We sell robot joints and ball-screw slides under our own name and have their motors made under contract. We need an AC servo motor for one axis, to run from the drive that we already ship.

1. Output of 750 W at 220 V, three-phase: 2.39 N m continuously at 3000 rpm, and 7.16 N m in short peaks. The drive gives 4.8 A continuously and 15 A at peak. Our machines have their own brakes.
2. It must fit our machines: 80 mm square face, pilot 70 h7 and 3 mm high, four M6 screws on a 90 mm circle. Shaft 19 h6, ending 35 mm from the face, with a 25 mm keyway for a 6 x 6 key and an M6 thread in its end.
3. At most 150 mm behind the face, 105 mm high over the cable exits, and 3 kg without cables.
4. The shaft carries 392 N across the middle of the key, or 147 N pushing it into the motor. Bearing life 20,000 hours at 3000 rpm.
5. Our axes reverse constantly: rotor inertia at most 1.6 kg cm².
6. Position feedback of 20 bits a turn, known at power-up, over 5 V and one RS-485 pair.
7. IP65, with oil at the shaft and air up to 40 °C. Insulation to IEC 60034-1.
8. Our cables are 8.4 mm (four cores of 0.75 mm²) and 6 mm (four cores and a screen). They leave above the body toward the shaft end, with short open ends for our harness shop. A pull on a cable must not reach its connections.
9. 50,000 a year, at about 60 US dollars each from the factory.
10. The maker is a motor factory with press, winding and machining shops. Tools must pay back within the first year, and nobody is available to match parts by hand.

---

The rating first: 2.39 N m at 3000 rpm is 2.39 × 314 = 750 W, so the magnets can turn the shaft directly. The drive's current asks for 2.39 / 4.8 = 0.5 N m per ampere. The shaft and the face are given, which leaves me the space behind the face.

**A rotor between two limits**

Torque goes with rotor diameter squared times length, and inertia with the fourth power times length. I settle on a 42 mm rotor in a 48 mm stack. A solid steel cylinder 42 across and 52 long, plates included, has ½ × 0.565 kg × (2.1 cm)² = 1.25 kg cm². Shaft ends and bearing rings add nearly 0.2, but the holes in the core and the gaps round the magnets save almost as much, so I count on about 1.3. A 50 mm rotor of the same torque would reach about 1.8 and break the inertia limit. A 36 mm rotor would need 65 mm of stack, and the motor would be 153 mm long.

For the winding I want short coil heads, so each of twelve teeth gets its own coil, with ten poles. Eight poles would also work with twelve slots, but the winding factor drops from 0.933 to 0.866 and the cogging steps fall from 60 a turn to 24. I estimate 0.38 mWb a pole from N42SH magnets 3.5 mm thick across a 0.5 mm running gap. With 132 turns a phase that gives (3/√2) × 5 × 132 × 0.933 × 0.00038 = 0.5 N m/A. A tooth 5.4 mm wide then carries about 1.4 T.

The turns become 33 a tooth of 0.8 mm wire, in layers of 10, 9, 9 and 5. That leaves about 1.9 mm between neighbouring coils for the winding needle. A coil holds 4.3 m of wire, so a phase has 0.59 ohm, and rated current makes 3 × 4.8² × 0.59 = 41 W cold. At 9.5 A/mm² the copper is worked hard, and the housing must take its heat away.

**Holding the stator and centring the rotor**

I could clamp square laminations between the end pieces and do without a housing. But then 96 sheet edges face the coolant, and IP65 would depend on resin between them. I take a housing of 6063-T6 instead, sawn from an extrusion and bored, with a 3 mm wall at its flats. One die gives the whole section, corner recesses for the M6 screws included.

The stack is 74.1 mm (-0.01/+0.08) in a 74 JS6 bore, so any pair is 0.08 to 0.19 mm tight. With both at 100 °C, aluminium outgrows steel by 74 × 11.5e-6 × 80 = 0.068 mm. The loosest pair keeps 0.012 mm. That still presses with 0.9 MPa over 11,200 mm², and at a friction of 0.1 it holds about 37 N m against the 7.16 peak. Warming the housing to 160 °C opens it 0.24 mm, so the stack drops in.

Flange and rear shield centre on the housing with js6 spigots, nominally 0.02 mm small. Each can sit at most 0.02 mm off centre in a 0.5 mm gap, and any piece fits any other.

The front bearing is a 6204, clamped in the flange and held on the shaft by a collar and a circlip. A 6202 floats in the shield, with a 180 N wave spring behind it. The spring exceeds the 147 N thrust, so the shaft doesn't shift while length errors and heat give the spring less than 33 / 120 = 0.27 mm of extra room. With 392 N at the middle of the key, 34.5 mm ahead of the front bearing's centre, and 78.5 mm between bearings, the front one carries 392 × 113 / 78.5 = 564 N. With the spring, P = 0.56 × 564 + 2.0 × 180 = 676 N, and (12,800 / 676)³ = 6,800 million turns, or 38,000 hours. The rear one carries 172 N, so P = 0.56 × 172 + 1.76 × 180 = 413 N, and (7,650 / 413)³ = 6,400 million turns, or 35,000 hours. At the circlip's groove, where the shaft is 19 mm across, bending is only 392 × 27.5 / 673 = 16 MPa. Even four times that at the sharp groove is far below the 250 MPa or so that C45 bears in reversed bending, so it is ample.

**Twenty bits behind a hot motor**

On a track of 14.5 mm radius one count is 2π × 14.5 / 1,048,576 = 0.09 µm. A disc fixed straight to the motor shaft would read every movement of the floating rear bearing. So the encoder has its own pair of 6801 bearings, preloaded and bonded. Its hub is screwed to the shaft end, and a two-eared spring plate lets the body follow run-out without turning. The disc has 512 lines, interpolated 2048 times, and an absolute track for power-up.

The drive must also know where the poles stand. A tab in the core, an offset pin, a flat in the disc and an offset ear let the chain go together one way only. That should put zero within about 2 degrees, and the test stand stores the rest.

**Sealing and wiring**

O-rings of 1 mm cord, squeezed 20%, close the three body joints, and a 20 x 32 x 5 FKM lip seal closes the shaft. For the cables, an M16 gland would find 3 mm of wall, which is two threads. I use moulded PA6-GF30 outlets on beaded gaskets instead. Their caps lean back 35 degrees, so the leads rise clear of the body on their way forward. Each cap squeezes a rubber bush round the jacket, and a crimped ferrule behind a bulkhead takes the pull.

Joining 24 coil ends by hand is what the price can't bear. A moulded ring holds every end under its hole in one ring-shaped board, which makes the series links and the star point. U, V and W reach three terminals on it. Earth runs on to a lug on the shield's bare turned seat. The encoder's cores make a quarter turn round it to a plug, which gives the slack to draw the cover off.

**Processes**

At 50,000 a year, dies pay. Flange, shield, cover and encoder body are A380 die castings with draft, machined mainly where they fit something. A flange milled from solid would be mostly chips. Laminations are stamped, and the rotor's interlock in the die. The retainer and spring plate are stamped too. Insulators, outlets, caps, gaskets and bushes are moulded, and shaft and hub are turned. Bearings, O-rings, the lip seal, magnets, disc and screws are bought.

**Order**

The stator is wound, soldered to its board, varnished and shrunk in, and the power outlet is fitted and its cores soldered. The rotor is pressed through the front bearing in the flange, then enters the stator between centres, against the magnets' pull. Shield, earth, seal, encoder and cover follow. For service, four screws free the cover and a plug frees its lead. Changing the front bearing means drawing the rotor.

**Against the list**

- Output: not shown yet. 4.8 × 0.5 = 2.4 N m leaves nothing for drag and iron loss, and 15 × 0.5 = 7.5 N m little for saturation. Hot flux and losses must be calculated, and the stack lengthened if they fall short; torque, back-EMF and temperature in 40 °C air are to be tested.
- Machine fit: met, with face 80, pilot 70 h7 x 3, holes on 90, and shaft 19 h6 x 35 with a 25 mm keyway and M6. A 10 mm M6 head clears the body by 0.3 mm, less than its play in the 7 mm hole, so the screws must be started centred.
- Room: met, 135.5 of 150 mm behind the face and 94.2 mm high over the outlets; the flexible leads are drawn rising past 105, but can be bent forward below it: a 50 mm radius levels the thicker one at 103. Mass: met, about 2.6 of 3 kg.
- Bearing life: met by rating life, 35,000 hours at the rear and 38,000 at the front against 20,000; the grease's life in the heat is to be tested. A steady outward pull of 147 N would add to the spring and cut the front bearing's life to about 17,000.
- Inertia: met by estimate, 1.3 of 1.6 kg cm².
- Feedback: met in counts; the board still needs its RS-485 circuit, which isn't drawn, and accuracy is to be tested.
- IP65 and insulation: to be tested. Surface paths from wire to iron exceed 2.5 mm.
- Cables: sizes, direction and open ends met; the ferrules' hold is to be tested.
- Price and tool payback: not costed; quotes for parts and tools are needed before release. The extrusion, the castings and the single board serve them.
- No matching by hand: met by the fits. Balancing and the encoder's zero remain test-stand work.

Three weak spots stay open. The encoder board should run near 100 °C, and its plug is rated for 105; unless a heat calculation confirms that margin, it needs a hotter grade. The PET slot liners limit the winding to 130 °C, below what the wire could stand. The copper then makes 59 W, so the winding's rise must be worked out too; past the limit, liners and mouldings have to change. The tightest shrink fit strains the housing to 0.19 / 74 × 69,000 = 177 MPa, about its yield; a little yielding there still leaves more grip than the loosest pair has. But the stator pin's hole concentrates the stress, so the tightest pairs must be tested for cracks there; if any show, the stack needs a narrower size band.

design.py (build123d, millimetres) builds the pieces and their assembly, and ends with product, the parts list, where each made piece names the folder of its shop programs. Its other words: bodies: what moves as one, the first standing still; joins: how the copies of a body hold; joints: a tree, each at 0 in the pose drawn; flexible: thin and springy; cables: drawn only; order: each copy with the way it comes from, and how far; show: about six seconds of the product at work; stands: false if it is held, hung or bolted down; mounted: what a wall, door or bench holds; part_of: the larger machine; in_place: wound, tied or threaded where it sits; carries: the load of its use; yearly: how many are made in a year; spec: the ratings, loads, sizes and flows of such a product; drives: what moves each axis; tools: tool points with their payload; tolerances: datums, sizes and fits that matter, by piece. Part 1 of 2:

FILE: design.py
"""750 W, 220 V AC servo motor: 80 mm flange, 12 slots, 10 poles, 20-bit optical encoder, no brake."""

import math

from build123d import *


# Round pieces are built about Z, which runs from the shaft toward the back, with Y up.
# A name in _AT is a station: millimetres behind the mounting face.

# Frame
FRAME = 80
FLAT = 53
EDGE_R = 1.8
CORNER_RECESS_R = 5
HOUSING_AT = 8
SHIELD_AT = 90.5
COVER_AT = 98.5
BACK_AT = 135.5
HOUSING_L = SHIELD_AT - HOUSING_AT
SHIELD_T = COVER_AT - SHIELD_AT
COVER_L = BACK_AT - COVER_AT
TIE_X, TIE_Y = 21.7, 35.6
TIE_SPOTS = [(TIE_X, TIE_Y), (-TIE_Y, TIE_X), (-TIE_X, -TIE_Y), (TIE_Y, -TIE_X)]
SHIELD_SPOTS = [(-x, y) for x, y in TIE_SPOTS]  # the shield's own screws
NOTCH_W = 8.4
CLEAR = {2: 2.3, 2.5: 2.9, 3: 3.4, 4: 4.5}
PITCH = {2: 0.4, 2.5: 0.45, 3: 0.5, 4: 0.7, 6: 1}
STOCK = 0.6  # on cast faces that are machined
LEAD = 0.4  # lead-in chamfers
SPIGOT_L = 2.5
SPIGOT_PLAY, COVER_PLAY = 0.02, 0.08  # flange and shield centre the rotor; the cover only slips on
SPIGOT_IN_R = 34
ORING_CORD = 1
ORING_DEEP, ORING_WIDE = 0.8, 1.35  # 20% squeeze

# Front flange: the 80 mm servo face, pilot 70 h7, four M6 on a 90 circle
FLANGE_CORNER_R = 7
FLANGE_DRAFT = 1.7
PILOT_D, PILOT_H = 70, 3
BOLT_CIRCLE, BOLT_HOLE = 90, 7
RECESS_D, RECESS_FLOOR = 64, 2.5
HUB_D = 38.5
RIBS, RIB_W, RIB_TOP, RIB_BLEND = 6, 4.6, -2.4, 0.6
NOTCH_FLOOR = 5
INSIDE_DRAFT = 4
SEAL_D, SEAL_W, SEAL_AT = 32, 5, -2.5
THROAT_D = 30
FRONT_BEARING = (20, 47, 14, 28.6)  # 6204: bore, outside, width, inner ring
FRONT_BEARING_AT = 5
FRONT_RELIEF_D, RELIEF_DEEP = 41, 0.5
FRONT_BEARING_END = FRONT_BEARING_AT + FRONT_BEARING[2]
RING_PROUD = 0.2  # the outer ring stands out of its boss, so that the retainer clamps it
FRONT_BOSS_D, FRONT_BOSS_END = 53.5, FRONT_BEARING_END - RING_PROUD
RETAINER_D, RETAINER_T = 62, 1.2
RETAINER_SCREW_R, RETAINER_ANGLE = 27, 15  # the heads lie between the coils
RETAINER_LUG_D, RETAINER_TAP_DEEP = 6.5, 7.5
BACK_POCKET_FLOOR = 5.5
BACK_RIB_W = 2.5
CORE_HOLE_D, CORE_HOLE_DEEP = 5.4, 5  # keep the plate's wall even

# Housing
FRONT_BORE = 73
STATOR_D = 74
SHRINK, SHRINK_BAND = 0.1, (-0.01, 0.08)  # the stack stays tight in a hot housing; its die is cut to the drawn size and wears larger
TIE_TAP_DEEP, SHIELD_TAP_DEEP = 11, 9
SHIELD_PIN_D, SHIELD_PIN_L, SHIELD_PIN_IN, SHIELD_PIN_SPOT = 2, 8, 5, (16.5, 37.3)  # the shield goes on one way only

# Stator
STACK_AT = 29
SHEET, SHEETS = 0.5, 96  # the stack is gauged and welded under the press, to 48 within 0.1
STACK_L = SHEET * SHEETS
SLOTS = 12
STATOR_BORE = 43
TOOTH_W = 5.4
SHOE_U, YOKE_U = 22.7, 32.8  # along a tooth: the back of its shoe, the floor of its slots
SLOT_MOUTH = 3
SLOT_R = 0.5
PEG_U, PEG_D, PEG_L = 34, 1.8, 2.5
PEG_HOLE, PEG_ANGLES = 1.9, (30, 150, 240)  # uneven, so that insulators and board go on one way only
WELD_GROOVES, WELD_GROOVE_D = 6, 1.6
STATOR_PIN_D, STATOR_PIN_L, STATOR_PIN_AT = 1.5, 4, 75  # clocks the stack
STATOR_NOTCH_W, STATOR_NOTCH_R = 1.7, 35.9
LINER_T, LINER_OVER, LINER_LIP = 0.25, 2.5, 1.4  # cuffs, and lips down the mouth: over 2.5 mm of creepage from wire to iron
WEDGE_T, WEDGE_W = 0.8, 4.4
WEDGE_FOOT_R, WEDGE_HEAD_R, WEDGE_FIN_R = 22, 23.2, 33.4
BRIDGE_H, BRIDGE_R = 3.3, 1
CHEEK_T, CHEEK_W, CHEEK_H = 0.9, 7.8, 6.9
INSULATOR_D, BOARD_SEAT_H, SILL_H = 70.6, 7.3, 6.4
WIRE_D, ENAMELLED_D, WIRE_PITCH, WIRE_BEND_R = 0.8, 0.84, 0.87, 1.4
LAYER_TURNS = (10, 9, 9, 5)  # from the bore toward the yoke, back, and so again: 33 turns, and 2 mm left for the needle
WIRE_SLOT = 0.85  # holds a coil's end while it is wound, and under its hole in the board
FORK_Z, FORK_U, FORK_W = 4.8, 23.8, 2.5
FINISH_Z, FINISH_U = 5.3, 33.3
RING_BOARD_AT = STACK_AT + STACK_L + BOARD_SEAT_H
RING_BOARD_D, RING_BOARD_BORE, RING_BOARD_T = 71, 44, 1.2
BOARD_NOTCH_W, BOARD_NOTCH_R = 9, 27  # under the window: 3.4 mm of way for the 1.9 cores
COIL_TAIL, COIL_HOLE = BOARD_SEAT_H + RING_BOARD_T + 0.6, 1.2
STUD_R, STUD_D, STUD_HOLE, STUD_HEAD_D, STUD_HEAD_H = 33.7, 1.6, 1.8, 3, 1
TERMINAL_R, TERMINAL_ANGLES = 30.5, (136, 166, 46)  # U, V, W: each between two coils, 3 mm from the one that it doesn't feed
TERMINAL_D, TERMINAL_H, TERMINAL_PIN, TERMINAL_HOLE = 2.6, 3, 1.3, 1.5

# Rotor
POLES, MAGNET_ROWS = 10, 2
ROTOR_D, SLEEVE_T = 42, 0.3
MAGNET_T, MAGNET_ARC, MAGNET_L = 3.5, 31.5, 23.8
MAGNET_BED, SLEEVE_BED = 0.05, 0.1  # epoxy under and over the magnets
GLUE = 0.02
CORE_R = ROTOR_D / 2 - SLEEVE_T - SLEEVE_BED - MAGNET_T - MAGNET_BED
CORE_BORE = 22
CORE_RIB_W, CORE_RIB_H = 1.1, 0.8
LIGHTENING_D, LIGHTENING_R = 3, 13.9
CORE_KEY_W, CORE_KEY_R, CORE_KEY_PLAY = 2.9, 10.3, 0.1  # a tab in the bore sets a north pole in line with the drive pin
INTERLOCKS, INTERLOCK_R = 5, 14  # half-sheared pegs, which the die presses into the next sheet
INTERLOCK_D, INTERLOCK_H, INTERLOCK_TIGHT, INTERLOCK_CLEAR = 2, 0.25, 0.02, 2.4
BALANCE_T = 2
BALANCE_D = 41.2

# Shaft: 19 h6 with a DIN 6885 keyway for a 6 x 6 key, tapped M6
SHAFT_D, TIP_AT, STEP_AT = 19, -35, -4.5
TIP_CHAMFER = 0.7
KEY_W, KEY_DEEP, KEY_L, KEY_ANGLE = 6, 3.5, 25, -30
END_THREAD, END_TAP_DEEP, END_SINK_D = 6, 20, 7.5
SHAFT_CLIP_D, SHAFT_CLIP_T = 19, 1.2  # groove for DIN 471 20
CLIP_PLAY = 0.1
BEARING_TIGHT = 0.01  # k5
KNURL_TIGHT = 0.06
COLLAR_D, NECK_D, TAIL_D = 26, 20, 12
STUB_D, STUB_AT, STUB_END_AT = 8, 104, 115
STUB_PLAY = 0.02
STUB_THREAD, STUB_TAP_DEEP = 3, 6
PIN_D, PIN_L, PIN_AT, PIN_OUT = 2, 8, 107.5, 1.5  # stands out on one side, so that the encoder's hub seats one way only

# Rear shield
REAR_BEARING = (15, 35, 11, 21.4)  # 6202
REAR_BEARING_AT = 85
REAR_PLAY = 0.02
WAVE = (35.06, 27.4, 1.14)  # outside, bore, thick: three nested turns that cling in the bore; 180 N, more than the rated thrust
WAVE_FITTED, WAVE_SQUEEZE, WAVES = 2, 0.3, 3
REAR_BOSS_D, REAR_BOSS_AT = 41, 84
SHIELD_THROAT_D = 18
WEB_FROM, WEB_TO = 4.5, 7.5
SHIELD_IN_R = 35  # 2 mm from the coil ends
SEAT_AT = COVER_AT + SPIGOT_L
SHIELD_SINK_D, SHIELD_SINK_DEEP = 6, 3.3
EAR_X, EAR_OFFSET, EAR_TAP_DEEP = 29.5, 2, 6  # one ear's hole is off the middle, so that the encoder goes on one way only
PAD_D, PAD_Z, PAD_OUT = 10, 1.5, 1
EARTH_SPOT = (24, 17)  # on the turned seat, which stays bare
EARTH_WAY_D, EARTH_WAY_Y = 6.5, 27.5  # the lug passes through the web here
GROMMET_D, GROMMET_LIP = 9, 1.2
LUG_T, LUG_L, LUG_BARREL_R, LUG_ANGLE = 0.8, 9.5, 1.7, 130
EARTH_WASHER_T = 0.4

# Encoder cover
COVER_DRAFT, COVER_INSIDE_DRAFT = 0.8, 1.6
COVER_END_T, COVER_EDGE_R = 2.5, 1
COVER_NOTCH_DEEP = 8.5
COVER_PIN_D, COVER_POCKET_DEEP = 5.4, 27  # cored holes in the ears

# Encoder
SPRING_T, SPRING_RISE, SPRING_R = 0.3, 3.6, 1.2
SPRING_D, SPRING_BORE, EAR_W, SPRING_WEB_X, EAR_END_X = 37, 20, 12, 24, 33
SPRING_SPOTS, EAR_HOLE = [(0, -15.5), (0, 14.5)], 3.8
STANDOFF_D, STANDOFF_H = 6.5, 0.8  # room for the plate to flex either way
ENCODER_AT = SEAT_AT + SPRING_RISE + SPRING_T + STANDOFF_H
ENCODER_BEARING = (12, 21, 5, 14.9)  # 6801
ENCODER_WAVE = (20.6, 17.4, 0.2)  # pushes the outer rings apart with 20 N: a pair back to back, without play
SPACER_D, SPACER_WALL = 15, 1.4
BODY_D, BODY_T, BODY_RIM_H, BODY_BOSS_D, BODY_LIP_D, BODY_LIP_T = 48, 4, 1, 24, 19, 1
BODY_H = BODY_LIP_T + 2 * ENCODER_BEARING[2] + WAVE_FITTED
HUB_AT = ENCODER_AT + BODY_LIP_T - 0.5
HUB_SHOULDER_D, HUB_SHOULDER_H, HUB_FLANGE_D, HUB_FLANGE_T, HUB_NOSE_H = 14.5, 0.7, 22, 1.7, 1.2
DISC_AT = ENCODER_AT + BODY_H + HUB_SHOULDER_H + HUB_FLANGE_T
DISC_D, DISC_T, DISC_FLAT = 33, 1, 5.4  # the flat sets the disc's zero in line with the drive pin
TRACK_R = 14.5
DETECTOR, READ_GAP = (5, 5, 0.9), 1.7  # it bears 0.5 mm either way in gap and in place
ENCODER_BOARD_AT = DISC_AT + DISC_T + READ_GAP + DETECTOR[2]
ENCODER_BOARD_BORE, BOARD_T = 8, 1.6
HUB_NECK_D = 7.4  # closes the board's bore against dust
DUST_D, DUST_WALL, DUST_H = 45, 1.6, ENCODER_BOARD_AT - ENCODER_AT - BODY_T
DUST_FOOT = 0.5  # a chamfer that clears the cast fillet in the body's rim, so that the ring seats flat
DUST_BOSS_D, DUST_BOSS_R, DUST_ANGLES = 4.6, 19.5, (55, 180, 305)
DUST_PEG_D, DUST_PEG_R, DUST_PEG_HOLE, DUST_PEG_ANGLES = 1.6, 20.3, 1.7, (115, 245)  # locate the board
SOCKET, SOCKET_X = (9.5, 4.1, 4.25), 17.5  # JST GH, five ways
PLUG, PLUG_IN, WAY_PITCH = (7.5, 5.7, 2.6), 3.2, 1.25

# Outlets: X across, Y toward the back from the front edge, Z up from the seat
OUTLET_H, LEDGE_H, LEDGE_LAND, SHOULDER_H, HEEL_H = 14.2, 5, 0.6, 9.4, 6.2
OUTLET_TILT = 35
OUTLET_DRAFT = 1.5
OUTLET_WALL = 2.2
CAP_T, CAP_SINK_D, CAP_SINK_DEEP = 3.3, 4.5, 1.9
CAP_PILOT, CAP_PILOT_DEEP = 1.8, 5.6
LEAD_UP = 5.9  # the lead's place up the cap's face
POCKET_D, POCKET_FLOOR = 5.3, 8.4
GASKET_T, GASKET_GAP = 1, 1.2
BEAD_W, BEAD_H, BEAD_INSET, BEAD_FRONT = 1, 1.55, 0.3, 5.2  # 23% squeeze
LINING_T, LINING_H = 0.8, 2.6
STOP_D, LOCATOR_D, LOCATOR_L, LOCATOR_Y = 4.4, 2, 1.5, 2.6
BUSH_WALL, BUSH_L, BUSH_SQUEEZE, BUSH_FLOOR = 1.1, 2.6, 0.6, 1.4  # the cap squeezes the bush onto the jacket
LEAD_PLAY, LEAD_WAY_DEEP = 0.1, BUSH_L + BUSH_FLOOR + 0.2
FERRULE_L, FERRULE_WALL, FERRULE_BITE = 2.5, 1, 0.3  # crimped into the jacket, it takes a pull to the outlet's bulkhead
FERRULE_ROOM, FERRULE_ROOM_Y = (8, 4.5), 9.5  # in the gasket
CORING_L, CORING_W, CORING_H, CORING_OFF, CORING_Y = 4.5, 1.3, 6.5, 2.6, 9.7
SLOT_CORNER_R = 2.5
POWER = dict(at=60, lean=0, wide=26, top=14.8, long=30, lead=8.4, cap_x=8.3, screw=(9, 19), slot=(10.6, 18.5, 28))
SIGNAL = dict(at=101, lean=COVER_DRAFT, wide=22.4, top=11, long=26.5, lead=6, cap_x=6.7, screw=(7.3, 15), slot=(9.6, 16, 24.5))
POWER_CORE, SIGNAL_CORE, CORE_PITCH = 1.9, 0.9, 2.1


def tan(degrees):
    return math.tan(math.radians(degrees))


def polar(r, degrees):
    return r * math.cos(math.radians(degrees)), r * math.sin(math.radians(degrees))


def half_section(points):
    """The (radius, z) outline of a turned shape."""
    with BuildSketch(Plane.XZ) as section:
        Polygon(*points, align=None)
    return section.sketch


def frame_section(z=0):
    """The body's square with its corners recessed for the mounting screws."""
    with BuildSketch(Plane.XY.offset(z)) as section:
        Rectangle(FRAME, FLAT)
        Rectangle(FLAT, FRAME)
        fillet(section.vertices().sort_by_distance((0, 0, 0))[:4], CORNER_RECESS_R)
        fillet([v for v in section.vertices() if max(abs(v.X), abs(v.Y)) > FRAME / 2 - 0.01], EDGE_R)
    return section.sketch


def taper_pin(d, z0, z1, draft):
    """A cored hole or a boss: d across at z0, narrowing toward z1."""
    return half_section([(0, z0), (d / 2, z0), (d / 2 - abs(z1 - z0) * tan(draft), z1), (0, z1)])


def drill_deep(thread, deep):
    return deep + 3 * PITCH[thread]


def tapped_hole(thread, deep, sink=None):
    """A blind thread with its drilled end, from z = 0 downward."""
    core, end, sink = (thread - PITCH[thread]) / 2, drill_deep(thread, deep), (sink or thread) / 2
    mouth = [(sink, 0), (thread / 2, thread / 2 - sink)] if sink > thread / 2 else [(sink, 0)]
    with BuildPart() as hole:
        revolve(half_section([(0, 0), *mouth, (thread / 2, -deep), (core, -deep), (core, -end), (0, -end - core * tan(20))]), Axis.Z)
    return hole.part


def cored(d, z0, z1, draft):
    with BuildPart() as pin:
        revolve(taper_pin(d, z0, z1, draft), Axis.Z)
    return pin.part


def oring_recess(bore, z, way):
    """The mouth of a bore that takes a spigot and its O-ring, from the face at z inward."""
    r = bore / 2
    return [(r + ORING_WIDE, z), (r + ORING_WIDE, z + way * ORING_DEEP), (r + 0.2, z + way * ORING_DEEP), (r, z + way * (ORING_DEEP + 0.2))]


def spigot(bore, z, way, play=SPIGOT_PLAY):
    """A spigot on the face at z, from its root to its end."""
    r = (bore - play) / 2
    return [(r, z), (r, z + way * (SPIGOT_L - LEAD)), (r - LEAD, z + way * SPIGOT_L)]


def slot_section(outlet, inset=0):
    """The window for an outlet's cores."""
    wide, start, end = outlet["slot"]
    with BuildSketch() as window:
        with Locations((0, (start + end) / 2)):
            RectangleRounded(wide - 2 * inset, end - start - 2 * inset, SLOT_CORNER_R - inset)
    return window.sketch


def screw_spots(outlet):
    return [(side * outlet["screw"][0], outlet["screw"][1]) for side in (-1, 1)]


def locator_spots(outlet):
    return [(side * outlet["screw"][0], LOCATOR_Y) for side in (-1, 1)]


def outlet_seat(outlet, at):
    """An outlet's own plane, on the piece that begins at that station; on the cover it follows the draft."""
    drop = (outlet["at"] - COVER_AT + STOCK) * tan(outlet["lean"])
    return Plane((0, FRAME / 2 - drop, outlet["at"] - at), x_dir=(-1, 0, 0), z_dir=(0, 1, tan(outlet["lean"])))


def outlet_holes(outlet):
    """What an outlet needs in the wall under it: window, two M2.5 and two peg holes."""
    with BuildPart() as holes:
        extrude(slot_section(outlet), -6)
        with Locations(*screw_spots(outlet)):
            Cylinder(2.5 / 2, 6, align=(Align.CENTER, Align.CENTER, Align.MAX))
        with Locations(*locator_spots(outlet)):
            Cylinder(LOCATOR_D / 2 + 0.05, LOCATOR_L + 0.3, align=(Align.CENTER, Align.CENTER, Align.MAX))
    return holes.part


# ---------------------------------------------------------------- frame

OUTSIDE_R = FRAME * 0.72  # beyond the corners
FLANGE_FRONT = [(PILOT_D / 2 - 0.5, -PILOT_H), (PILOT_D / 2, 0.5 - PILOT_H), (PILOT_D / 2, 0)]
FLANGE_SEAL_BORE = [(SEAL_D / 2 + 0.5, -PILOT_H), (SEAL_D / 2, 0.5 - PILOT_H), (SEAL_D / 2, SEAL_AT + SEAL_W), (THROAT_D / 2, SEAL_AT + SEAL_W)]
FLANGE_BEARING_BORE = [
    (FRONT_BEARING[1] / 2 + LEAD, FRONT_BOSS_END),
    (FRONT_BEARING[1] / 2, FRONT_BOSS_END - LEAD),
    (FRONT_BEARING[1] / 2, FRONT_BEARING_AT),
    (FRONT_RELIEF_D / 2, FRONT_BEARING_AT),
    (FRONT_RELIEF_D / 2, FRONT_BEARING_AT - RELIEF_DEEP),
    (THROAT_D / 2, FRONT_BEARING_AT - RELIEF_DEEP),
]
BOLT_SPOTS = [polar(BOLT_CIRCLE / 2, 45 + 90 * k) for k in range(4)]
RETAINER_SPOTS = [polar(RETAINER_SCREW_R, RETAINER_ANGLE + 120 * k) for k in range(3)]
FLANGE_WAIST = SEAL_AT + SEAL_W - STOCK  # where the two cores of its bore meet


def flange_casting():
    back, nose, tail = HOUSING_AT + STOCK, -PILOT_H - STOCK, FRONT_BOSS_END + STOCK
    lean = tan(INSIDE_DRAFT)
    with BuildPart() as casting:
        with BuildSketch(Plane.XY.offset(back)):
            RectangleRounded(FRAME, FRAME, FLANGE_CORNER_R)
        extrude(amount=-back - STOCK, taper=FLANGE_DRAFT)
        add(cored(PILOT_D + 2 * STOCK + 0.4, 0, nose, INSIDE_DRAFT))
        add(cored(FRONT_BORE + 2 * STOCK + 0.4, HOUSING_AT, HOUSING_AT + SPIGOT_L + STOCK, INSIDE_DRAFT))

        # Front recess round the hub, with its ribs
        deep = RECESS_FLOOR - nose
        revolve(half_section([(HUB_D / 2, nose), (RECESS_D / 2, nose), (RECESS_D / 2 - deep * lean, RECESS_FLOOR), (HUB_D / 2 + deep * lean, RECESS_FLOOR)]), Axis.Z, mode=Mode.SUBTRACT)
        floor = [e for e in casting.edges().filter_by(GeomType.CIRCLE) if abs(e.center().Z - RECESS_FLOOR) < 0.01]
        fillet(floor, 1)
        with BuildSketch(Plane.XY.offset(RIB_TOP)):
            with PolarLocations((HUB_D + RECESS_D) / 4, RIBS, 90):
                Rectangle((RECESS_D - HUB_D) / 2 + 1.5, RIB_W)
        extrude(amount=RECESS_FLOOR + 0.5 - RIB_TOP, taper=-INSIDE_DRAFT)
        fillet(casting.edges(Select.NEW), RIB_BLEND)

        # Back pocket, bearing boss and ribs
        inner = SPIGOT_IN_R - 0.5
        add(cored(2 * inner, HOUSING_AT + SPIGOT_L + STOCK, BACK_POCKET_FLOOR, INSIDE_DRAFT), mode=Mode.SUBTRACT)
        add(cored(FRONT_BOSS_D + 2 * (tail - BACK_POCKET_FLOOR) * tan(2), BACK_POCKET_FLOOR, tail, 2))
        floor = [e for e in casting.edges().filter_by(GeomType.CIRCLE) if abs(e.center().Z - BACK_POCKET_FLOOR) < 0.01]
        fillet(floor, 1)
        with BuildSketch(Plane.XY.offset(HOUSING_AT + SPIGOT_L - 0.5)):
            with PolarLocations((FRONT_BOSS_D / 2 + inner) / 2, RIBS, RETAINER_ANGLE + 180 / RIBS):
                Rectangle(inner - FRONT_BOSS_D / 2 + 1.5, BACK_RIB_W)
        extrude(amount=BACK_POCKET_FLOOR - HOUSING_AT - SPIGOT_L, taper=-INSIDE_DRAFT)
        fillet(casting.edges(Select.NEW), RIB_BLEND)
        with Locations(*RETAINER_SPOTS):
            add(cored(RETAINER_LUG_D + 2 * (tail - BACK_POCKET_FLOOR) * tan(2), BACK_POCKET_FLOOR, tail, 2))

        # Cored bores
        add(cored(SEAL_D - STOCK, nose, FLANGE_WAIST, INSIDE_DRAFT), mode=Mode.SUBTRACT)
        add(cored(THROAT_D - STOCK, FRONT_BEARING_AT + STOCK, FLANGE_WAIST, INSIDE_DRAFT), mode=Mode.SUBTRACT)
        add(cored(FRONT_BEARING[1] - STOCK, tail, FRONT_BEARING_AT + STOCK, 2.3), mode=Mode.SUBTRACT)
        with Locations(*BOLT_SPOTS):
            add(cored(BOLT_HOLE - STOCK, back, -STOCK, 3.2), mode=Mode.SUBTRACT)
        with Locations(*SHIELD_SPOTS):
            add(cored(CORE_HOLE_D, back, HOUSING_AT - CORE_HOLE_DEEP, INSIDE_DRAFT), mode=Mode.SUBTRACT)

        # Notches for the screw heads
        for turn in range(0, 360, 90):
            with BuildSketch(Plane.XY.offset(NOTCH_FLOOR).rotated((0, 0, turn))):
                with Locations((TIE_X, TIE_Y + NOTCH_W / 2)):
                    SlotCenterToCenter(NOTCH_W, NOTCH_W - 0.6, rotation=90)
            extrude(amount=-NOTCH_FLOOR - STOCK, taper=-INSIDE_DRAFT, mode=Mode.SUBTRACT)
    return casting.part


def make_front_flange():
    nose, tail, rim = -PILOT_H - 1, FRONT_BOSS_END + 1, HOUSING_AT + SPIGOT_L
    with BuildPart() as flange:
        add(flange_casting())
        revolve(half_section([(0, nose), (0, -PILOT_H), *FLANGE_FRONT, (OUTSIDE_R, 0), (OUTSIDE_R, nose)]), Axis.Z, mode=Mode.SUBTRACT)
        clear = RETAINER_SCREW_R + RETAINER_LUG_D / 2 + 1
        revolve(half_section([(OUTSIDE_R, HOUSING_AT), *spigot(FRONT_BORE, HOUSING_AT, 1), (clear, rim), (clear, FRONT_BOSS_END), (0, FRONT_BOSS_END), (0, tail), (OUTSIDE_R, tail)]), Axis.Z, mode=Mode.SUBTRACT)
        revolve(half_section([(0, -PILOT_H), *FLANGE_SEAL_BORE, *FLANGE_BEARING_BORE[::-1], (0, FRONT_BOSS_END)]), Axis.Z, mode=Mode.SUBTRACT)
        with Locations(*[(x, y, FRONT_BOSS_END) for x, y in RETAINER_SPOTS]):
            add(tapped_hole(3, RETAINER_TAP_DEEP), mode=Mode.SUBTRACT)
        with Locations(*BOLT_SPOTS):
            Hole(BOLT_HOLE / 2, HOUSING_AT)
        with Locations(*TIE_SPOTS):
            Hole(CLEAR[4] / 2, HOUSING_AT)
    return flange.part


def make_bearing_retainer():
    with BuildPart() as retainer:
        with BuildSketch():
            Circle(RETAINER_D / 2)
            Circle(FRONT_RELIEF_D / 2, mode=Mode.SUBTRACT)
            with Locations(*RETAINER_SPOTS):
                Circle(CLEAR[3] / 2, mode=Mode.SUBTRACT)
        extrude(amount=RETAINER_T)
    return retainer.part


STATOR_STOP = STACK_AT - HOUSING_AT
HOUSING_FRONT = oring_recess(FRONT_BORE, 0, 1)
HOUSING_REAR = [*oring_recess(STATOR_D, HOUSING_L, -1), (STATOR_D / 2, STATOR_STOP), (FRONT_BORE / 2, STATOR_STOP)]


def make_housing():
    with BuildPart() as housing:
        extrude(frame_section(), HOUSING_L)
        revolve(half_section([(0, 0), *HOUSING_FRONT, *HOUSING_REAR[::-1], (0, HOUSING_L)]), Axis.Z, mode=Mode.SUBTRACT)
        with Locations(*[Location((x, y, 0), (180, 0, 0)) for x, y in TIE_SPOTS]):
            add(tapped_hole(4, TIE_TAP_DEEP), mode=Mode.SUBTRACT)
        with Locations(*[(x, y, HOUSING_L) for x, y in SHIELD_SPOTS]):
            add(tapped_hole(3, SHIELD_TAP_DEEP), mode=Mode.SUBTRACT)
        with Locations((*SHIELD_PIN_SPOT, HOUSING_L)):
            Hole(SHIELD_PIN_D / 2, SHIELD_PIN_IN)
        with Locations(outlet_seat(POWER, HOUSING_AT)):
            add(outlet_holes(POWER), mode=Mode.SUBTRACT)
            with Locations((0, STATOR_PIN_AT - POWER["at"])):
                Hole(STATOR_PIN_D / 2, STATOR_PIN_L)
    return housing.part


BOSS_Z = REAR_BOSS_AT - SHIELD_AT
WAVE_FLOOR_Z = REAR_BEARING_AT + REAR_BEARING[2] + WAVE_FITTED - SHIELD_AT
SEAT_Z = SEAT_AT - SHIELD_AT
REAR_SEAT_R = (REAR_BEARING[1] + REAR_PLAY) / 2
SHIELD_BORE = [(REAR_SEAT_R + 0.6, BOSS_Z), (REAR_SEAT_R, BOSS_Z + 0.6), (REAR_SEAT_R, WAVE_FLOOR_Z), (SHIELD_THROAT_D / 2, WAVE_FLOOR_Z)]
EAR_SPOTS = [(-EAR_X, EAR_OFFSET), (EAR_X, 0)]
EARTH_WAY = (CORE_PITCH / 2, EARTH_WAY_Y)
SHIELD_PIN_HOLE = SHIELD_PIN_D + 0.1


def shield_casting():
    front, back = -SPIGOT_L - STOCK, SEAT_Z + STOCK
    with BuildPart() as casting:
        extrude(frame_section(-STOCK), SHIELD_T + 2 * STOCK, taper=FLANGE_DRAFT)
        add(cored(STATOR_D + 2 * STOCK + 0.4, 0, front, INSIDE_DRAFT))
        add(cored(STATOR_D + 2 * STOCK + 0.4, SHIELD_T, back, INSIDE_DRAFT))
        add(cored(2 * SHIELD_IN_R, front, WEB_FROM, INSIDE_DRAFT), mode=Mode.SUBTRACT)
        add(cored(2 * SPIGOT_IN_R, back, WEB_TO, 5), mode=Mode.SUBTRACT)
        add(cored(REAR_BOSS_D + 2 * (WEB_FROM - BOSS_Z) * tan(2.5), WEB_FROM, BOSS_Z - STOCK, 2.5))
        add(cored(REAR_BOSS_D + 0.6, WEB_TO, back, 5))
        fillet([e for e in casting.edges().filter_by(GeomType.CIRCLE) if min(abs(e.center().Z - z) for z in (WEB_FROM, WEB_TO)) < 0.01], 1)

        # Pads for the encoder's ears and for the earth lug, on both sides of the web
        middle = (WEB_FROM + WEB_TO) / 2
        for end in (back, PAD_Z):
            with Locations(*[Vector(spot) + Vector(spot).normalized() * PAD_OUT for spot in (*EAR_SPOTS, EARTH_SPOT)]):
                add(cored(PAD_D, middle, end, 5))
        with BuildSketch(Plane.XY.offset(PAD_Z + 0.5)):
            with PolarLocations((REAR_BOSS_D / 2 + SHIELD_IN_R) / 2, 3, 210, 180):
                Rectangle(SHIELD_IN_R - REAR_BOSS_D / 2 + 1.5, BACK_RIB_W)
        extrude(amount=middle - PAD_Z - 0.5, taper=-5)
        fillet(casting.edges(Select.NEW), RIB_BLEND)

        add(cored(REAR_BEARING[1] - STOCK, BOSS_Z - STOCK, WAVE_FLOOR_Z - STOCK, 2.5), mode=Mode.SUBTRACT)
        add(cored(SHIELD_THROAT_D - STOCK, WAVE_FLOOR_Z - STOCK, back, 5), mode=Mode.SUBTRACT)
        with Locations(*SHIELD_SPOTS):
            add(cored(SHIELD_SINK_D - STOCK, SHIELD_T + STOCK, SHIELD_T - SHIELD_SINK_DEEP + STOCK, 5), mode=Mode.SUBTRACT)
    return casting.part


def make_rear_shield():
    clear = REAR_BOSS_D / 2 + 3
    with BuildPart() as shield:
        add(shield_casting())
        revolve(half_section([(OUTSIDE_R, 0), *spigot(STATOR_D, 0, -1), (clear, -SPIGOT_L), (clear, BOSS_Z), (0, BOSS_Z), (0, BOSS_Z - 1), (OUTSIDE_R, BOSS_Z - 1)]), Axis.Z, mode=Mode.SUBTRACT)
        revolve(half_section([(OUTSIDE_R, SHIELD_T), *spigot(STATOR_D, SHIELD_T, 1, COVER_PLAY), (0, SEAT_Z), (0, SEAT_Z + 1), (OUTSIDE_R, SEAT_Z + 1)]), Axis.Z, mode=Mode.SUBTRACT)
        revolve(half_section([(0, BOSS_Z), *SHIELD_BORE, (SHIELD_THROAT_D / 2, SEAT_Z), (0, SEAT_Z)]), Axis.Z, mode=Mode.SUBTRACT)
        with Locations(*TIE_SPOTS):
            Hole(3 / 2)
        with Locations(*[(x, y, SHIELD_T) for x, y in SHIELD_SPOTS]):
            CounterBoreHole(CLEAR[3] / 2, SHIELD_SINK_D / 2, SHIELD_SINK_DEEP)
        with Locations(*[(x, y, SEAT_Z) for x, y in (*EAR_SPOTS, EARTH_SPOT)]):
            add(tapped_hole(3, EAR_TAP_DEEP), mode=Mode.SUBTRACT)
        with Locations(EARTH_WAY):
            Hole(EARTH_WAY_D / 2)
        with Locations(SHIELD_PIN_SPOT):
            Hole(SHIELD_PIN_HOLE / 2)
    return shield.part


COVER_SEAT_DEEP = SPIGOT_L + 0.5
COVER_MOUTH = [*oring_recess(STATOR_D, 0, 1), (STATOR_D / 2, COVER_SEAT_DEEP)]
COVER_SCREW_Z = COVER_L - COVER_NOTCH_DEEP
COVER_ROOM_D = STATOR_D - STOCK


def cover_casting():
    with BuildPart() as casting:
        extrude(frame_section(-STOCK), COVER_L + STOCK, taper=COVER_DRAFT)
        fillet(casting.faces().sort_by(Axis.Z)[-1].edges(), COVER_EDGE_R)
        add(cored(COVER_ROOM_D, -STOCK, COVER_L - COVER_END_T, COVER_INSIDE_DRAFT), mode=Mode.SUBTRACT)
        fillet([e for e in casting.edges() if abs(e.center().Z - COVER_L + COVER_END_T) < 0.01], 2)

        # Corner notches for the screw heads
        for turn in range(0, 360, 90):
            with BuildSketch(Plane.XY.offset(COVER_SCREW_Z).rotated((0, 0, turn))):
                with Locations((TIE_X + NOTCH_W / 2, TIE_Y + NOTCH_W / 2)):
                    RectangleRounded(2 * NOTCH_W - 0.6, 2 * NOTCH_W - 0.6, NOTCH_W / 2 - 0.3)
            extrude(amount=COVER_NOTCH_DEEP + 1, taper=-2.5, mode=Mode.SUBTRACT)
        with Locations(*TIE_SPOTS):
            add(cored(COVER_PIN_D, -STOCK, COVER_SCREW_Z, 1.8), mode=Mode.SUBTRACT)
        with Locations(*SHIELD_SPOTS):
            add(cored(COVER_PIN_D, -STOCK, COVER_POCKET_DEEP, 1.8), mode=Mode.SUBTRACT)
    return casting.part


def make_encoder_cover():
    with BuildPart() as cover:
        add(cover_casting())
        revolve(half_section([(OUTSIDE_R, -1), (OUTSIDE_R, 0), *COVER_MOUTH, (0, COVER_SEAT_DEEP), (0, -1)]), Axis.Z, mode=Mode.SUBTRACT)
        with Locations(outlet_seat(SIGNAL, COVER_AT)):
            add(outlet_holes(SIGNAL), mode=Mode.SUBTRACT)
    return cover.part


# ---------------------------------------------------------------- stator

HALF_SLOT = 180 / SLOTS
STATOR_OUT_D = STATOR_D + SHRINK


def slot_corners(lip):
    """A slot's wall beside the tooth on X: from that far down its mouth, round the shoe to the middle of its floor, and on to the next tooth."""
    tip = Vector(SHOE_U, SHOE_U * tan(HALF_SLOT) - SLOT_MOUTH / 2 / math.cos(math.radians(HALF_SLOT)))
    near = [tip - Vector(*polar(lip, HALF_SLOT)), tip, Vector(SHOE_U, TOOTH_W / 2), Vector(YOKE_U, TOOTH_W / 2)]
    far = [Vector(p.X, -p.Y).rotate(Axis.Z, 2 * HALF_SLOT) for p in near[::-1]]
    return [*near, Vector(YOKE_U, YOKE_U * tan(HALF_SLOT)), *far]


def stator_slot():
    """One slot with its mouth, which runs into the bore."""
    with BuildSketch() as slot:
        with BuildLine():
            FilletPolyline(*slot_corners(2.5), radius=SLOT_R, close=True)
        make_face()
    return slot.sketch


def stator_notch():
    with BuildSketch() as notch:
        with Locations((0, STATOR_NOTCH_R)):
            RectangleRounded(STATOR_NOTCH_W, STATOR_NOTCH_W, 0.2, align=(Align.CENTER, Align.MIN))
    return notch.sketch


WELD_SPOTS = [polar(STATOR_OUT_D / 2, 360 / WELD_GROOVES * k) for k in range(WELD_GROOVES)]
PEG_SPOTS = [polar(PEG_U, a) for a in PEG_ANGLES]
STUD_SPOTS = [polar(STUD_R, a) for a in PEG_ANGLES]


def make_stator_lamination():
    with BuildPart() as lamination:
        with BuildSketch():
            Circle(STATOR_OUT_D / 2)
            Circle(STATOR_BORE / 2, mode=Mode.SUBTRACT)
            with PolarLocations(0, SLOTS):
                add(stator_slot(), mode=Mode.SUBTRACT)
            with Locations(*PEG_SPOTS):
                Circle(PEG_HOLE / 2, mode=Mode.SUBTRACT)
            with Locations(*WELD_SPOTS):
                Circle(WELD_GROOVE_D / 2, mode=Mode.SUBTRACT)
            add(stator_notch(), mode=Mode.SUBTRACT)
        extrude(amount=SHEET)
    return lamination.part


LINER_L = STACK_L + 2 * LINER_OVER


def make_slot_liner():
    with BuildPart() as liner:
        with BuildSketch():
            with BuildLine():
                FilletPolyline(*slot_corners(LINER_LIP), radius=SLOT_R)
                offset(amount=LINER_T, side=Side.LEFT)
            make_face()
        extrude(amount=LINER_L, dir=(0, 0, 1))
    return liner.part


def wedge_outline():
    """A foot in the slot's mouth, a head behind the liner's lips, and a fin between the two coils."""
    foot, back = SLOT_MOUTH / 2 - LINER_T, WEDGE_HEAD_R + WEDGE_T
    side = [(WEDGE_FOOT_R, foot), (WEDGE_HEAD_R, foot), (WEDGE_HEAD_R, WEDGE_W / 2), (back, WEDGE_W / 2), (back, WEDGE_T / 2), (WEDGE_FIN_R, WEDGE_T / 2)]
    return [*[(x, -y) for x, y in side], *side[::-1]]


def make_slot_wedge():
    with BuildPart() as wedge:
        with BuildSketch():
            Polygon(*wedge_outline(), align=None)
        extrude(amount=LINER_L)
    return wedge.part


def end_insulator(wall_h, pegs):
    """A ring on the yoke, with a bridge and a cheek on each tooth."""
    with BuildPart() as tooth:
        with BuildSketch(Plane.YZ.offset(SHOE_U - 0.3)) as bridge:
            Trapezoid(TOOTH_W, BRIDGE_H, 89, align=(Align.CENTER, Align.MIN))
            fillet(bridge.vertices().group_by(Axis.Y)[-1], BRIDGE_R)
        extrude(amount=YOKE_U - SHOE_U + 0.6)
        with BuildSketch():
            with Locations((SHOE_U, 0)):
                Rectangle(CHEEK_T, CHEEK_W, align=(Align.MAX, Align.CENTER))
        extrude(amount=CHEEK_H, taper=0.5)
    with BuildPart() as insulator:
        add(cored(INSULATOR_D, 0, wall_h, 1))
        with BuildSketch():
            RegularPolygon(YOKE_U, SLOTS, major_radius=False, rotation=HALF_SLOT)
        extrude(amount=wall_h, taper=-1, mode=Mode.SUBTRACT)
        with PolarLocations(0, SLOTS):
            add(tooth.part)
        with Locations(*pegs):
            add(cored(PEG_D, 0, -PEG_L, 1))
    return insulator.part


def make_tooth_insulator():
    return end_insulator(CHEEK_H, [(x, -y) for x, y in PEG_SPOTS])


def fork_outline():
    """The fork on a cheek that holds a coil's start."""
    with BuildSketch() as fork:
        with Locations((FORK_U, coil_tails()[0].Y)):
            Rectangle(FORK_U - SHOE_U + CHEEK_T - 0.1, FORK_W, align=(Align.MAX, Align.CENTER))
    return fork.sketch


def lead_insulator(stud):
    """The rear ring. It holds both ends of each coil in slots, and carries the board on three studs of the given section."""
    start, finish = coil_tails()
    with BuildPart() as fork:
        extrude(fork_outline(), BOARD_SEAT_H)
        with Locations((SHOE_U, TOOTH_W / 2 - 0.05, 0)):
            Box(FORK_U, FORK_W, FORK_Z, align=(Align.CENTER, Align.MIN, Align.MIN), mode=Mode.SUBTRACT)
        with Locations((start.X - WIRE_SLOT / 2, start.Y, FORK_Z)):
            Box(2, WIRE_SLOT, BOARD_SEAT_H, align=(Align.MIN, Align.CENTER, Align.MIN), mode=Mode.SUBTRACT)
    with BuildPart() as insulator:
        add(end_insulator(BOARD_SEAT_H, PEG_SPOTS))
        with PolarLocations(0, SLOTS):
            add(fork.part)
            with Locations((finish.X + WIRE_SLOT / 2, finish.Y, FINISH_Z - WIRE_SLOT / 2)):
                Box(2, WIRE_SLOT, BOARD_SEAT_H, align=(Align.MAX, Align.CENTER, Align.MIN), mode=Mode.SUBTRACT)
        with Locations((0, INSULATOR_D / 2, SILL_H)):
            Box(BOARD_NOTCH_W, 8, BOARD_SEAT_H, align=(Align.CENTER, Align.CENTER, Align.MIN), mode=Mode.SUBTRACT)
        with BuildPart(mode=Mode.PRIVATE) as post:
            revolve(stud, Axis.Z)
        with Locations(*[(x, y, BOARD_SEAT_H) for x, y in STUD_SPOTS]):
            add(post.part)
    return insulator.part


def make_lead_insulator():
    """With its studs hot-staked over the board."""
    r, head, top = STUD_D / 2, STUD_HEAD_D / 2, RING_BOARD_T + STUD_HEAD_H
    return lead_insulator(half_section([(0, 0), (r, 0), (r, RING_BOARD_T), (head, RING_BOARD_T), (head - STUD_HEAD_H / 2, top), (0, top)]))


def coil_corners():
    """The wire's corners round a tooth as (y, z, radius, step along the tooth), from its start to where it leaves for the rim. It steps at the front and climbs a layer at the back."""
    beside = lambda layer: TOOTH_W / 2 + LINER_T + (layer + 0.5) * WIRE_PITCH
    layers = [layer for layer, turns in enumerate(LAYER_TURNS) for _ in range(turns)]
    corners = [(beside(0), STACK_L + COIL_TAIL, 0, 0)]
    for layer, after in zip(layers, [*layers[1:], None]):
        over, radius = BRIDGE_H + ENAMELLED_D / 2 + layer * WIRE_PITCH, WIRE_BEND_R + layer * WIRE_PITCH
        step = WIRE_PITCH / 2 * (-1 if layer % 2 else 1)
        corners += [(beside(layer), -over, radius, step), (-beside(layer), -over, radius, step)]
        if after is not None:
            corners += [(-beside(layer), STACK_L + over, radius, 0), (beside(after), STACK_L + over, radius, 0)]
    return [*corners, (corners[-1][0], STACK_L + FINISH_Z, WIRE_BEND_R, 0)]


COIL_START_U = YOKE_U - LINER_T - (LAYER_TURNS[0] + 0.5) * WIRE_PITCH


def make_coil():
    corners, u = coil_corners(), COIL_START_U
    points = [Vector(0, y, z) for y, z, _, _ in corners]
    start = here = points[0] + (u, 0, 0)
    with BuildPart() as coil:
        with BuildLine() as wire:
            for before, corner, after, (_, _, radius, step) in zip(points, points[1:], points[2:], corners[1:]):
                way_in, way_out = (corner - before).normalized() * radius, (after - corner).normalized() * radius
                enter, leave = corner - way_in + (u, 0, 0), corner + way_out + (u + step, 0, 0)
                Line(here, enter)
                if step:
                    helix = [enter + way_in * math.sin(t * math.pi / 2) + way_out * (1 - math.cos(t * math.pi / 2)) + (step * t, 0, 0) for t in (0, 0.25, 0.5, 0.75, 1)]
                    Spline(*helix, tangents=(way_in, way_out))
                else:
                    TangentArc(enter, leave, tangent=way_in)
                here, u = leave, u + step
            y, z = points[-1].Y, points[-1].Z
            FilletPolyline(here, (u, y, z), (FINISH_U, y, z), (FINISH_U, y, STACK_L + COIL_TAIL), radius=WIRE_BEND_R)
        with BuildSketch(Plane(start)):
            Circle(ENAMELLED_D / 2)
        sweep(path=wire.wire())
    return coil.part


def coil_tails():
    """Start and finish of the coil on X, where they stand in their slots."""
    corners = coil_corners()
    return Vector(COIL_START_U, corners[0][0]), Vector(FINISH_U, corners[-1][0])


def coil_ends():
    """Start and finish of each tooth's coil, where they come through the board."""
    return [[tuple(tail.rotate(Axis.Z, 360 / SLOTS * k))[:2] for tail in coil_tails()] for k in range(SLOTS)]


TERMINAL_SPOTS = [polar(TERMINAL_R, a) for a in TERMINAL_ANGLES]


def ring_board_outline():
    with BuildSketch() as outline:
        Circle(RING_BOARD_D / 2)
        with Locations((0, BOARD_NOTCH_R)):
            RectangleRounded(BOARD_NOTCH_W, RING_BOARD_D, 1, align=(Align.CENTER, Align.MIN), mode=Mode.SUBTRACT)
    return outline.sketch


def make_connection_board():
    with BuildPart() as board:
        with BuildSketch():
            add(ring_board_outline())
            Circle(RING_BOARD_BORE / 2, mode=Mode.SUBTRACT)
            with Locations(*[end for ends in coil_ends() for end in ends]):
                Circle(COIL_HOLE / 2, mode=Mode.SUBTRACT)
            with Locations(*TERMINAL_SPOTS):
                Circle(TERMINAL_HOLE / 2, mode=Mode.SUBTRACT)
            with Locations(*STUD_SPOTS):
                Circle(STUD_HOLE / 2, mode=Mode.SUBTRACT)
        extrude(amount=RING_BOARD_T)
    return board.part


def make_phase_terminal():
    r, pin = TERMINAL_D / 2, TERMINAL_PIN / 2
    with BuildPart() as terminal:
        revolve(half_section([(0, -RING_BOARD_T - 0.2), (pin, -RING_BOARD_T - 0.2), (pin, 0), (r, 0), (r, 0.4), (pin, 0.4), (pin, TERMINAL_H - 0.5), (r, TERMINAL_H - 0.5), (r, TERMINAL_H), (0, TERMINAL_H)]), Axis.Z)
    return terminal.part


# ---------------------------------------------------------------- rotor

FRONT_SEAT_D = FRONT_BEARING[0] + BEARING_TIGHT
REAR_SEAT_D = REAR_BEARING[0] + BEARING_TIGHT
KNURL_D = CORE_BORE + KNURL_TIGHT
KNURL_AT, KNURL_END_AT = STACK_AT - BALANCE_T, STACK_AT + STACK_L + BALANCE_T + 1
REAR_SEAT_END_AT = REAR_BEARING_AT + REAR_BEARING[2] + 1
SHAFT_CLIP_AT = FRONT_BEARING_AT - SHAFT_CLIP_T
CORE_GROOVE_W, CORE_GROOVE_R = CORE_KEY_W + CORE_KEY_PLAY, CORE_KEY_R - 2 * CORE_KEY_PLAY
SHAFT_FRONT = [
    (SHAFT_D / 2 - TIP_CHAMFER, TIP_AT),
    (SHAFT_D / 2, TIP_AT + TIP_CHAMFER),
    (SHAFT_D / 2, STEP_AT),
    (FRONT_SEAT_D / 2, STEP_AT + 1.2),
    (FRONT_SEAT_D / 2, FRONT_BEARING_END),
    (COLLAR_D / 2 - LEAD, FRONT_BEARING_END),
    (COLLAR_D / 2, FRONT_BEARING_END + LEAD),
]
SHAFT_REAR = [
    ((STUB_D - STUB_PLAY) / 2 - LEAD, STUB_END_AT),
    ((STUB_D - STUB_PLAY) / 2, STUB_END_AT - LEAD),
    ((STUB_D - STUB_PLAY) / 2, STUB_AT),
    (TAIL_D / 2, STUB_AT - 2),
    (TAIL_D / 2, REAR_SEAT_END_AT),
    (REAR_SEAT_D / 2 - LEAD, REAR_SEAT_END_AT),
    (REAR_SEAT_D / 2, REAR_SEAT_END_AT - 0.8),
    (REAR_SEAT_D / 2, REAR_BEARING_AT),
    (NECK_D / 2, REAR_BEARING_AT),
    (NECK_D / 2, KNURL_END_AT + 1),
    (KNURL_D / 2 - 0.5, KNURL_END_AT + 1),
    (KNURL_D / 2, KNURL_END_AT),
    (KNURL_D / 2, KNURL_AT),
    (COLLAR_D / 2, KNURL_AT),
]

def make_shaft():
    with BuildPart() as shaft:
        revolve(half_section([(0, TIP_AT), *SHAFT_FRONT, *SHAFT_REAR[::-1], (0, STUB_END_AT)]), Axis.Z)
        with BuildSketch(Plane.XY.offset(FRONT_BEARING_AT)):
            Circle(COLLAR_D / 2)
            Circle(SHAFT_CLIP_D / 2, mode=Mode.SUBTRACT)
        extrude(amount=-SHAFT_CLIP_T - CLIP_PLAY, mode=Mode.SUBTRACT)
        with BuildSketch(Plane.YZ.offset(SHAFT_D / 2 - KEY_DEEP)):
            with Locations((0, TIP_AT)):
                SlotOverall(2 * KEY_L, KEY_W, rotation=90)
        extrude(amount=KEY_DEEP, mode=Mode.SUBTRACT)
        with BuildSketch(Plane.YZ.offset(CORE_GROOVE_R)):
            SlotCenterPoint((0, (KNURL_AT + REAR_BEARING_AT) / 2), (0, KNURL_AT), CORE_GROOVE_W)
        extrude(amount=COLLAR_D / 2, mode=Mode.SUBTRACT)
        with Locations(Location((0, 0, TIP_AT), (180, 0, 0))):
            add(tapped_hole(END_THREAD, END_TAP_DEEP, END_SINK_D), mode=Mode.SUBTRACT)
        with Locations((0, 0, STUB_END_AT)):
            add(tapped_hole(STUB_THREAD, STUB_TAP_DEEP, STUB_THREAD + 1), mode=Mode.SUBTRACT)
        with Locations(Location((0, 0, PIN_AT), (0, 90, 0))):
            Hole(PIN_D / 2)
    return shaft.part


LIGHTENING_SPOTS = [polar(LIGHTENING_R, 360 / POLES * k) for k in range(POLES)]
INTERLOCK_SPOTS = [polar(INTERLOCK_R, 180 / POLES + 360 / INTERLOCKS * k) for k in range(INTERLOCKS)]


def core_bore():
    """The bore of the core and of its plates, with the tab that runs in the shaft's groove."""
    with BuildSketch() as bore:
        Circle(CORE_BORE / 2)
        with Locations((CORE_KEY_R, 0)):
            RectangleRounded(CORE_KEY_W, CORE_KEY_W, 0.3, align=(Align.MIN, Align.CENTER), mode=Mode.SUBTRACT)
    return bore.sketch


def make_rotor_lamination():
    with BuildPart() as lamination:
        with BuildSketch():
            Circle(CORE_R)
            with PolarLocations(CORE_R, POLES, 180 / POLES):
                RectangleRounded(2 * CORE_RIB_H, CORE_RIB_W, 0.3)
            add(core_bore(), mode=Mode.SUBTRACT)
            with Locations(*LIGHTENING_SPOTS):
                Circle(LIGHTENING_D / 2, mode=Mode.SUBTRACT)
        extrude(amount=SHEET)
        with Locations(*[(x, y, SHEET) for x, y in INTERLOCK_SPOTS]):
            Cylinder((INTERLOCK_D + INTERLOCK_TIGHT) / 2, INTERLOCK_H, align=(Align.CENTER, Align.CENTER, Align.MIN))
        with Locations(*INTERLOCK_SPOTS):
            Hole(INTERLOCK_D / 2, INTERLOCK_H)
    return lamination.part


def ring(outside, bore, high):
    with BuildPart() as plain:
        with BuildSketch():
            Circle(outside / 2)
            Circle(bore / 2, mode=Mode.SUBTRACT)
        extrude(amount=high)
    return plain.part


def make_balance_plate():
    with BuildPart() as plate:
        with BuildSketch():
            Circle(BALANCE_D / 2)
            add(core_bore(), mode=Mode.SUBTRACT)
            with Locations(*INTERLOCK_SPOTS):
                Circle(INTERLOCK_CLEAR / 2, mode=Mode.SUBTRACT)
        extrude(amount=BALANCE_T)
    return plate.part


SLEEVE_L = STACK_L + 2 * BALANCE_T - 1


def make_magnet():
    with BuildPart() as magnet:
        with BuildSketch(Plane.XZ.rotated((0, 0, -MAGNET_ARC / 2))):
            with Locations((CORE_R + MAGNET_BED, 0)):
                Rectangle(MAGNET_T, MAGNET_L, align=Align.MIN)
        revolve(axis=Axis.Z, revolution_arc=MAGNET_ARC)
    return magnet.part


def make_magnet_sleeve():
    return ring(ROTOR_D, ROTOR_D - 2 * SLEEVE_T, SLEEVE_L)


# ---------------------------------------------------------------- encoder

SOCKET_AT = ENCODER_BOARD_AT + BOARD_T
DUST_SPOTS = [polar(DUST_BOSS_R, a) for a in DUST_ANGLES]
DUST_PEG_SPOTS = [polar(DUST_PEG_R, a) for a in DUST_PEG_ANGLES]
BODY_SEAT_R = ENCODER_BEARING[1] / 2 + GLUE / 2
DUST_SEAT_R = DUST_D / 2 + 0.1
BODY_BORE = [(BODY_SEAT_R + 0.3, BODY_H), (BODY_SEAT_R, BODY_H - 0.3), (BODY_SEAT_R, BODY_LIP_T), (BODY_LIP_D / 2, BODY_LIP_T)]


def body_casting():
    rim, top, lean = BODY_T + BODY_RIM_H, BODY_H + STOCK, tan(3)
    with BuildPart() as casting:
        add(cored(BODY_D + 2 * STOCK + 0.3, 0, rim, 3))
        with Locations(*SPRING_SPOTS):
            add(cored(STANDOFF_D, 0, -STANDOFF_H - STOCK, 6))
        add(cored(2 * (DUST_SEAT_R + BODY_RIM_H * tan(8)), rim, BODY_T, 8), mode=Mode.SUBTRACT)
        add(cored(BODY_BOSS_D + 2 * (top - BODY_T) * lean, BODY_T, top, 3))
        fillet([e for e in casting.edges() if abs(e.center().Z - BODY_T) < 0.01 and e.radius < BODY_BOSS_D], 0.8)
        add(cored(ENCODER_BEARING[1] - STOCK, top, BODY_LIP_T + STOCK, 2.8), mode=Mode.SUBTRACT)
        add(cored(BODY_LIP_D - STOCK, BODY_LIP_T + STOCK, 0, 6), mode=Mode.SUBTRACT)
    return casting.part


def make_encoder_body():
    with BuildPart() as body:
        add(body_casting())
        revolve(half_section([(BODY_LIP_D / 2, -STANDOFF_H), (BODY_D / 2, -STANDOFF_H), (BODY_D / 2, BODY_H), *BODY_BORE]), Axis.Z, mode=Mode.INTERSECT)
        with Locations(*DUST_SPOTS, *SPRING_SPOTS):
            Hole(2 / 2)
    return body.part


HUB_SHOULDER_Z = ENCODER_AT + BODY_H - HUB_AT
HUB_DISC_Z = DISC_AT - HUB_AT
HUB_NOSE_Z = HUB_DISC_Z + HUB_NOSE_H
HUB_L = SOCKET_AT + 0.4 - HUB_AT
HUB_BORE_DEEP = STUB_END_AT - HUB_AT
HUB_SEAT_R = (ENCODER_BEARING[0] - GLUE) / 2
HUB_NOSE_D = 12
HUB_SLOT_W, HUB_SLOT_END = PIN_D + 0.1, PIN_AT + 0.4 - HUB_AT
HUB_FRONT = [(HUB_SEAT_R - 0.3, 0), (HUB_SEAT_R, 0.3), (HUB_SEAT_R, HUB_SHOULDER_Z), (HUB_SHOULDER_D / 2, HUB_SHOULDER_Z), (HUB_SHOULDER_D / 2, HUB_DISC_Z - HUB_FLANGE_T), (HUB_FLANGE_D / 2, HUB_DISC_Z - HUB_FLANGE_T)]
HUB_REAR = [(HUB_NECK_D / 2 - 0.3, HUB_L), (HUB_NECK_D / 2, HUB_L - 0.3), (HUB_NECK_D / 2, HUB_NOSE_Z), (HUB_NOSE_D / 2 - 0.2, HUB_NOSE_Z), (HUB_NOSE_D / 2, HUB_NOSE_Z - 0.2), (HUB_NOSE_D / 2, HUB_DISC_Z), (HUB_FLANGE_D / 2, HUB_DISC_Z)]
HUB_BORE = [(STUB_D / 2 + LEAD, 0), (STUB_D / 2, LEAD), (STUB_D / 2, HUB_BORE_DEEP), (CLEAR[3] / 2, HUB_BORE_DEEP)]


def make_encoder_hub():
    with BuildPart() as hub:
        revolve(half_section([*HUB_FRONT, *HUB_REAR[::-1], (CLEAR[3] / 2, HUB_L), *HUB_BORE[::-1]]), Axis.Z)
        with BuildSketch(Plane.YZ):
            SlotCenterToCenter(2 * HUB_SLOT_END, HUB_SLOT_W, rotation=90)
        extrude(amount=HUB_SHOULDER_D, mode=Mode.SUBTRACT)
        with Locations((DISC_FLAT, 0, HUB_DISC_Z)):
            Box(HUB_NOSE_D, HUB_NOSE_D, HUB_NOSE_H, align=(Align.MIN, Align.CENTER, Align.MIN), mode=Mode.SUBTRACT)
    return hub.part


def make_bearing_spacer():
    return ring(SPACER_D, SPACER_D - 2 * SPACER_WALL, WAVE_FITTED)


def make_code_disc():
    with BuildSketch() as bore:
        Circle(HUB_NOSE_D / 2 + GLUE)
        split(bisect_by=Plane.YZ.offset(DISC_FLAT + GLUE), keep=Keep.BOTTOM)
    with BuildPart() as disc:
        Cylinder(DISC_D / 2, DISC_T, align=(Align.CENTER, Align.CENTER, Align.MIN))
        extrude(bore.sketch, DISC_T, dir=(0, 0, 1), mode=Mode.SUBTRACT)
    return disc.part


DUST_PARTING = DUST_H / 2


def make_dust_ring():
    outer, inner, lean = DUST_D / 2, DUST_D / 2 - DUST_WALL, DUST_PARTING * tan(1)
    with BuildPart() as dust_ring:
        revolve(half_section([(inner + lean, 0), (outer - lean, 0), (outer, DUST_PARTING), (outer - lean, DUST_H), (inner + lean, DUST_H), (inner, DUST_PARTING)]), Axis.Z)
        chamfer(dust_ring.faces().sort_by(Axis.Z)[0].outer_wire().edges(), DUST_FOOT)
        for end in (0, DUST_H):
            with Locations(*DUST_SPOTS):
                add(cored(DUST_BOSS_D, DUST_PARTING, end, 1))
                add(cored(CLEAR[2] + 0.2, end, DUST_PARTING, 0.7), mode=Mode.SUBTRACT)
            with Locations(*DUST_PEG_SPOTS):
                add(cored(DUST_PEG_D + 1, DUST_PARTING, end, 1))
        with Locations(*DUST_PEG_SPOTS):
            add(cored(DUST_PEG_D, DUST_H, DUST_H + BOARD_T, 2))
    return dust_ring.part


def make_encoder_board():
    with BuildPart() as board:
        with BuildSketch():
            Circle(DUST_D / 2)
            Circle(ENCODER_BOARD_BORE / 2, mode=Mode.SUBTRACT)
            with Locations(*DUST_SPOTS):
                Circle(2.2 / 2, mode=Mode.SUBTRACT)
            with Locations(*DUST_PEG_SPOTS):
                Circle(DUST_PEG_HOLE / 2, mode=Mode.SUBTRACT)
        extrude(amount=BOARD_T)
    return board.part


def make_detector():
    with BuildPart() as detector:
        Box(*DETECTOR, align=(Align.CENTER, Align.CENTER, Align.MAX))
    return detector.part


PLUG_Z, KEY_RIB = 1.9, (0.8, 0.5)


def make_encoder_socket():
    with BuildPart() as socket:
        Box(*SOCKET, align=(Align.CENTER, Align.MAX, Align.MIN))
        with Locations((0, 0, PLUG_Z)):
            Box(PLUG[0], PLUG_IN, PLUG[2], align=(Align.CENTER, Align.MAX, Align.CENTER), mode=Mode.SUBTRACT)
        with Locations((2.5, 0, PLUG_Z + PLUG[2] / 2)):
            Box(KEY_RIB[0] + 0.2, PLUG_IN, KEY_RIB[1] + 0.1, align=(Align.CENTER, Align.MAX, Align.MIN), mode=Mode.SUBTRACT)
    return socket.part
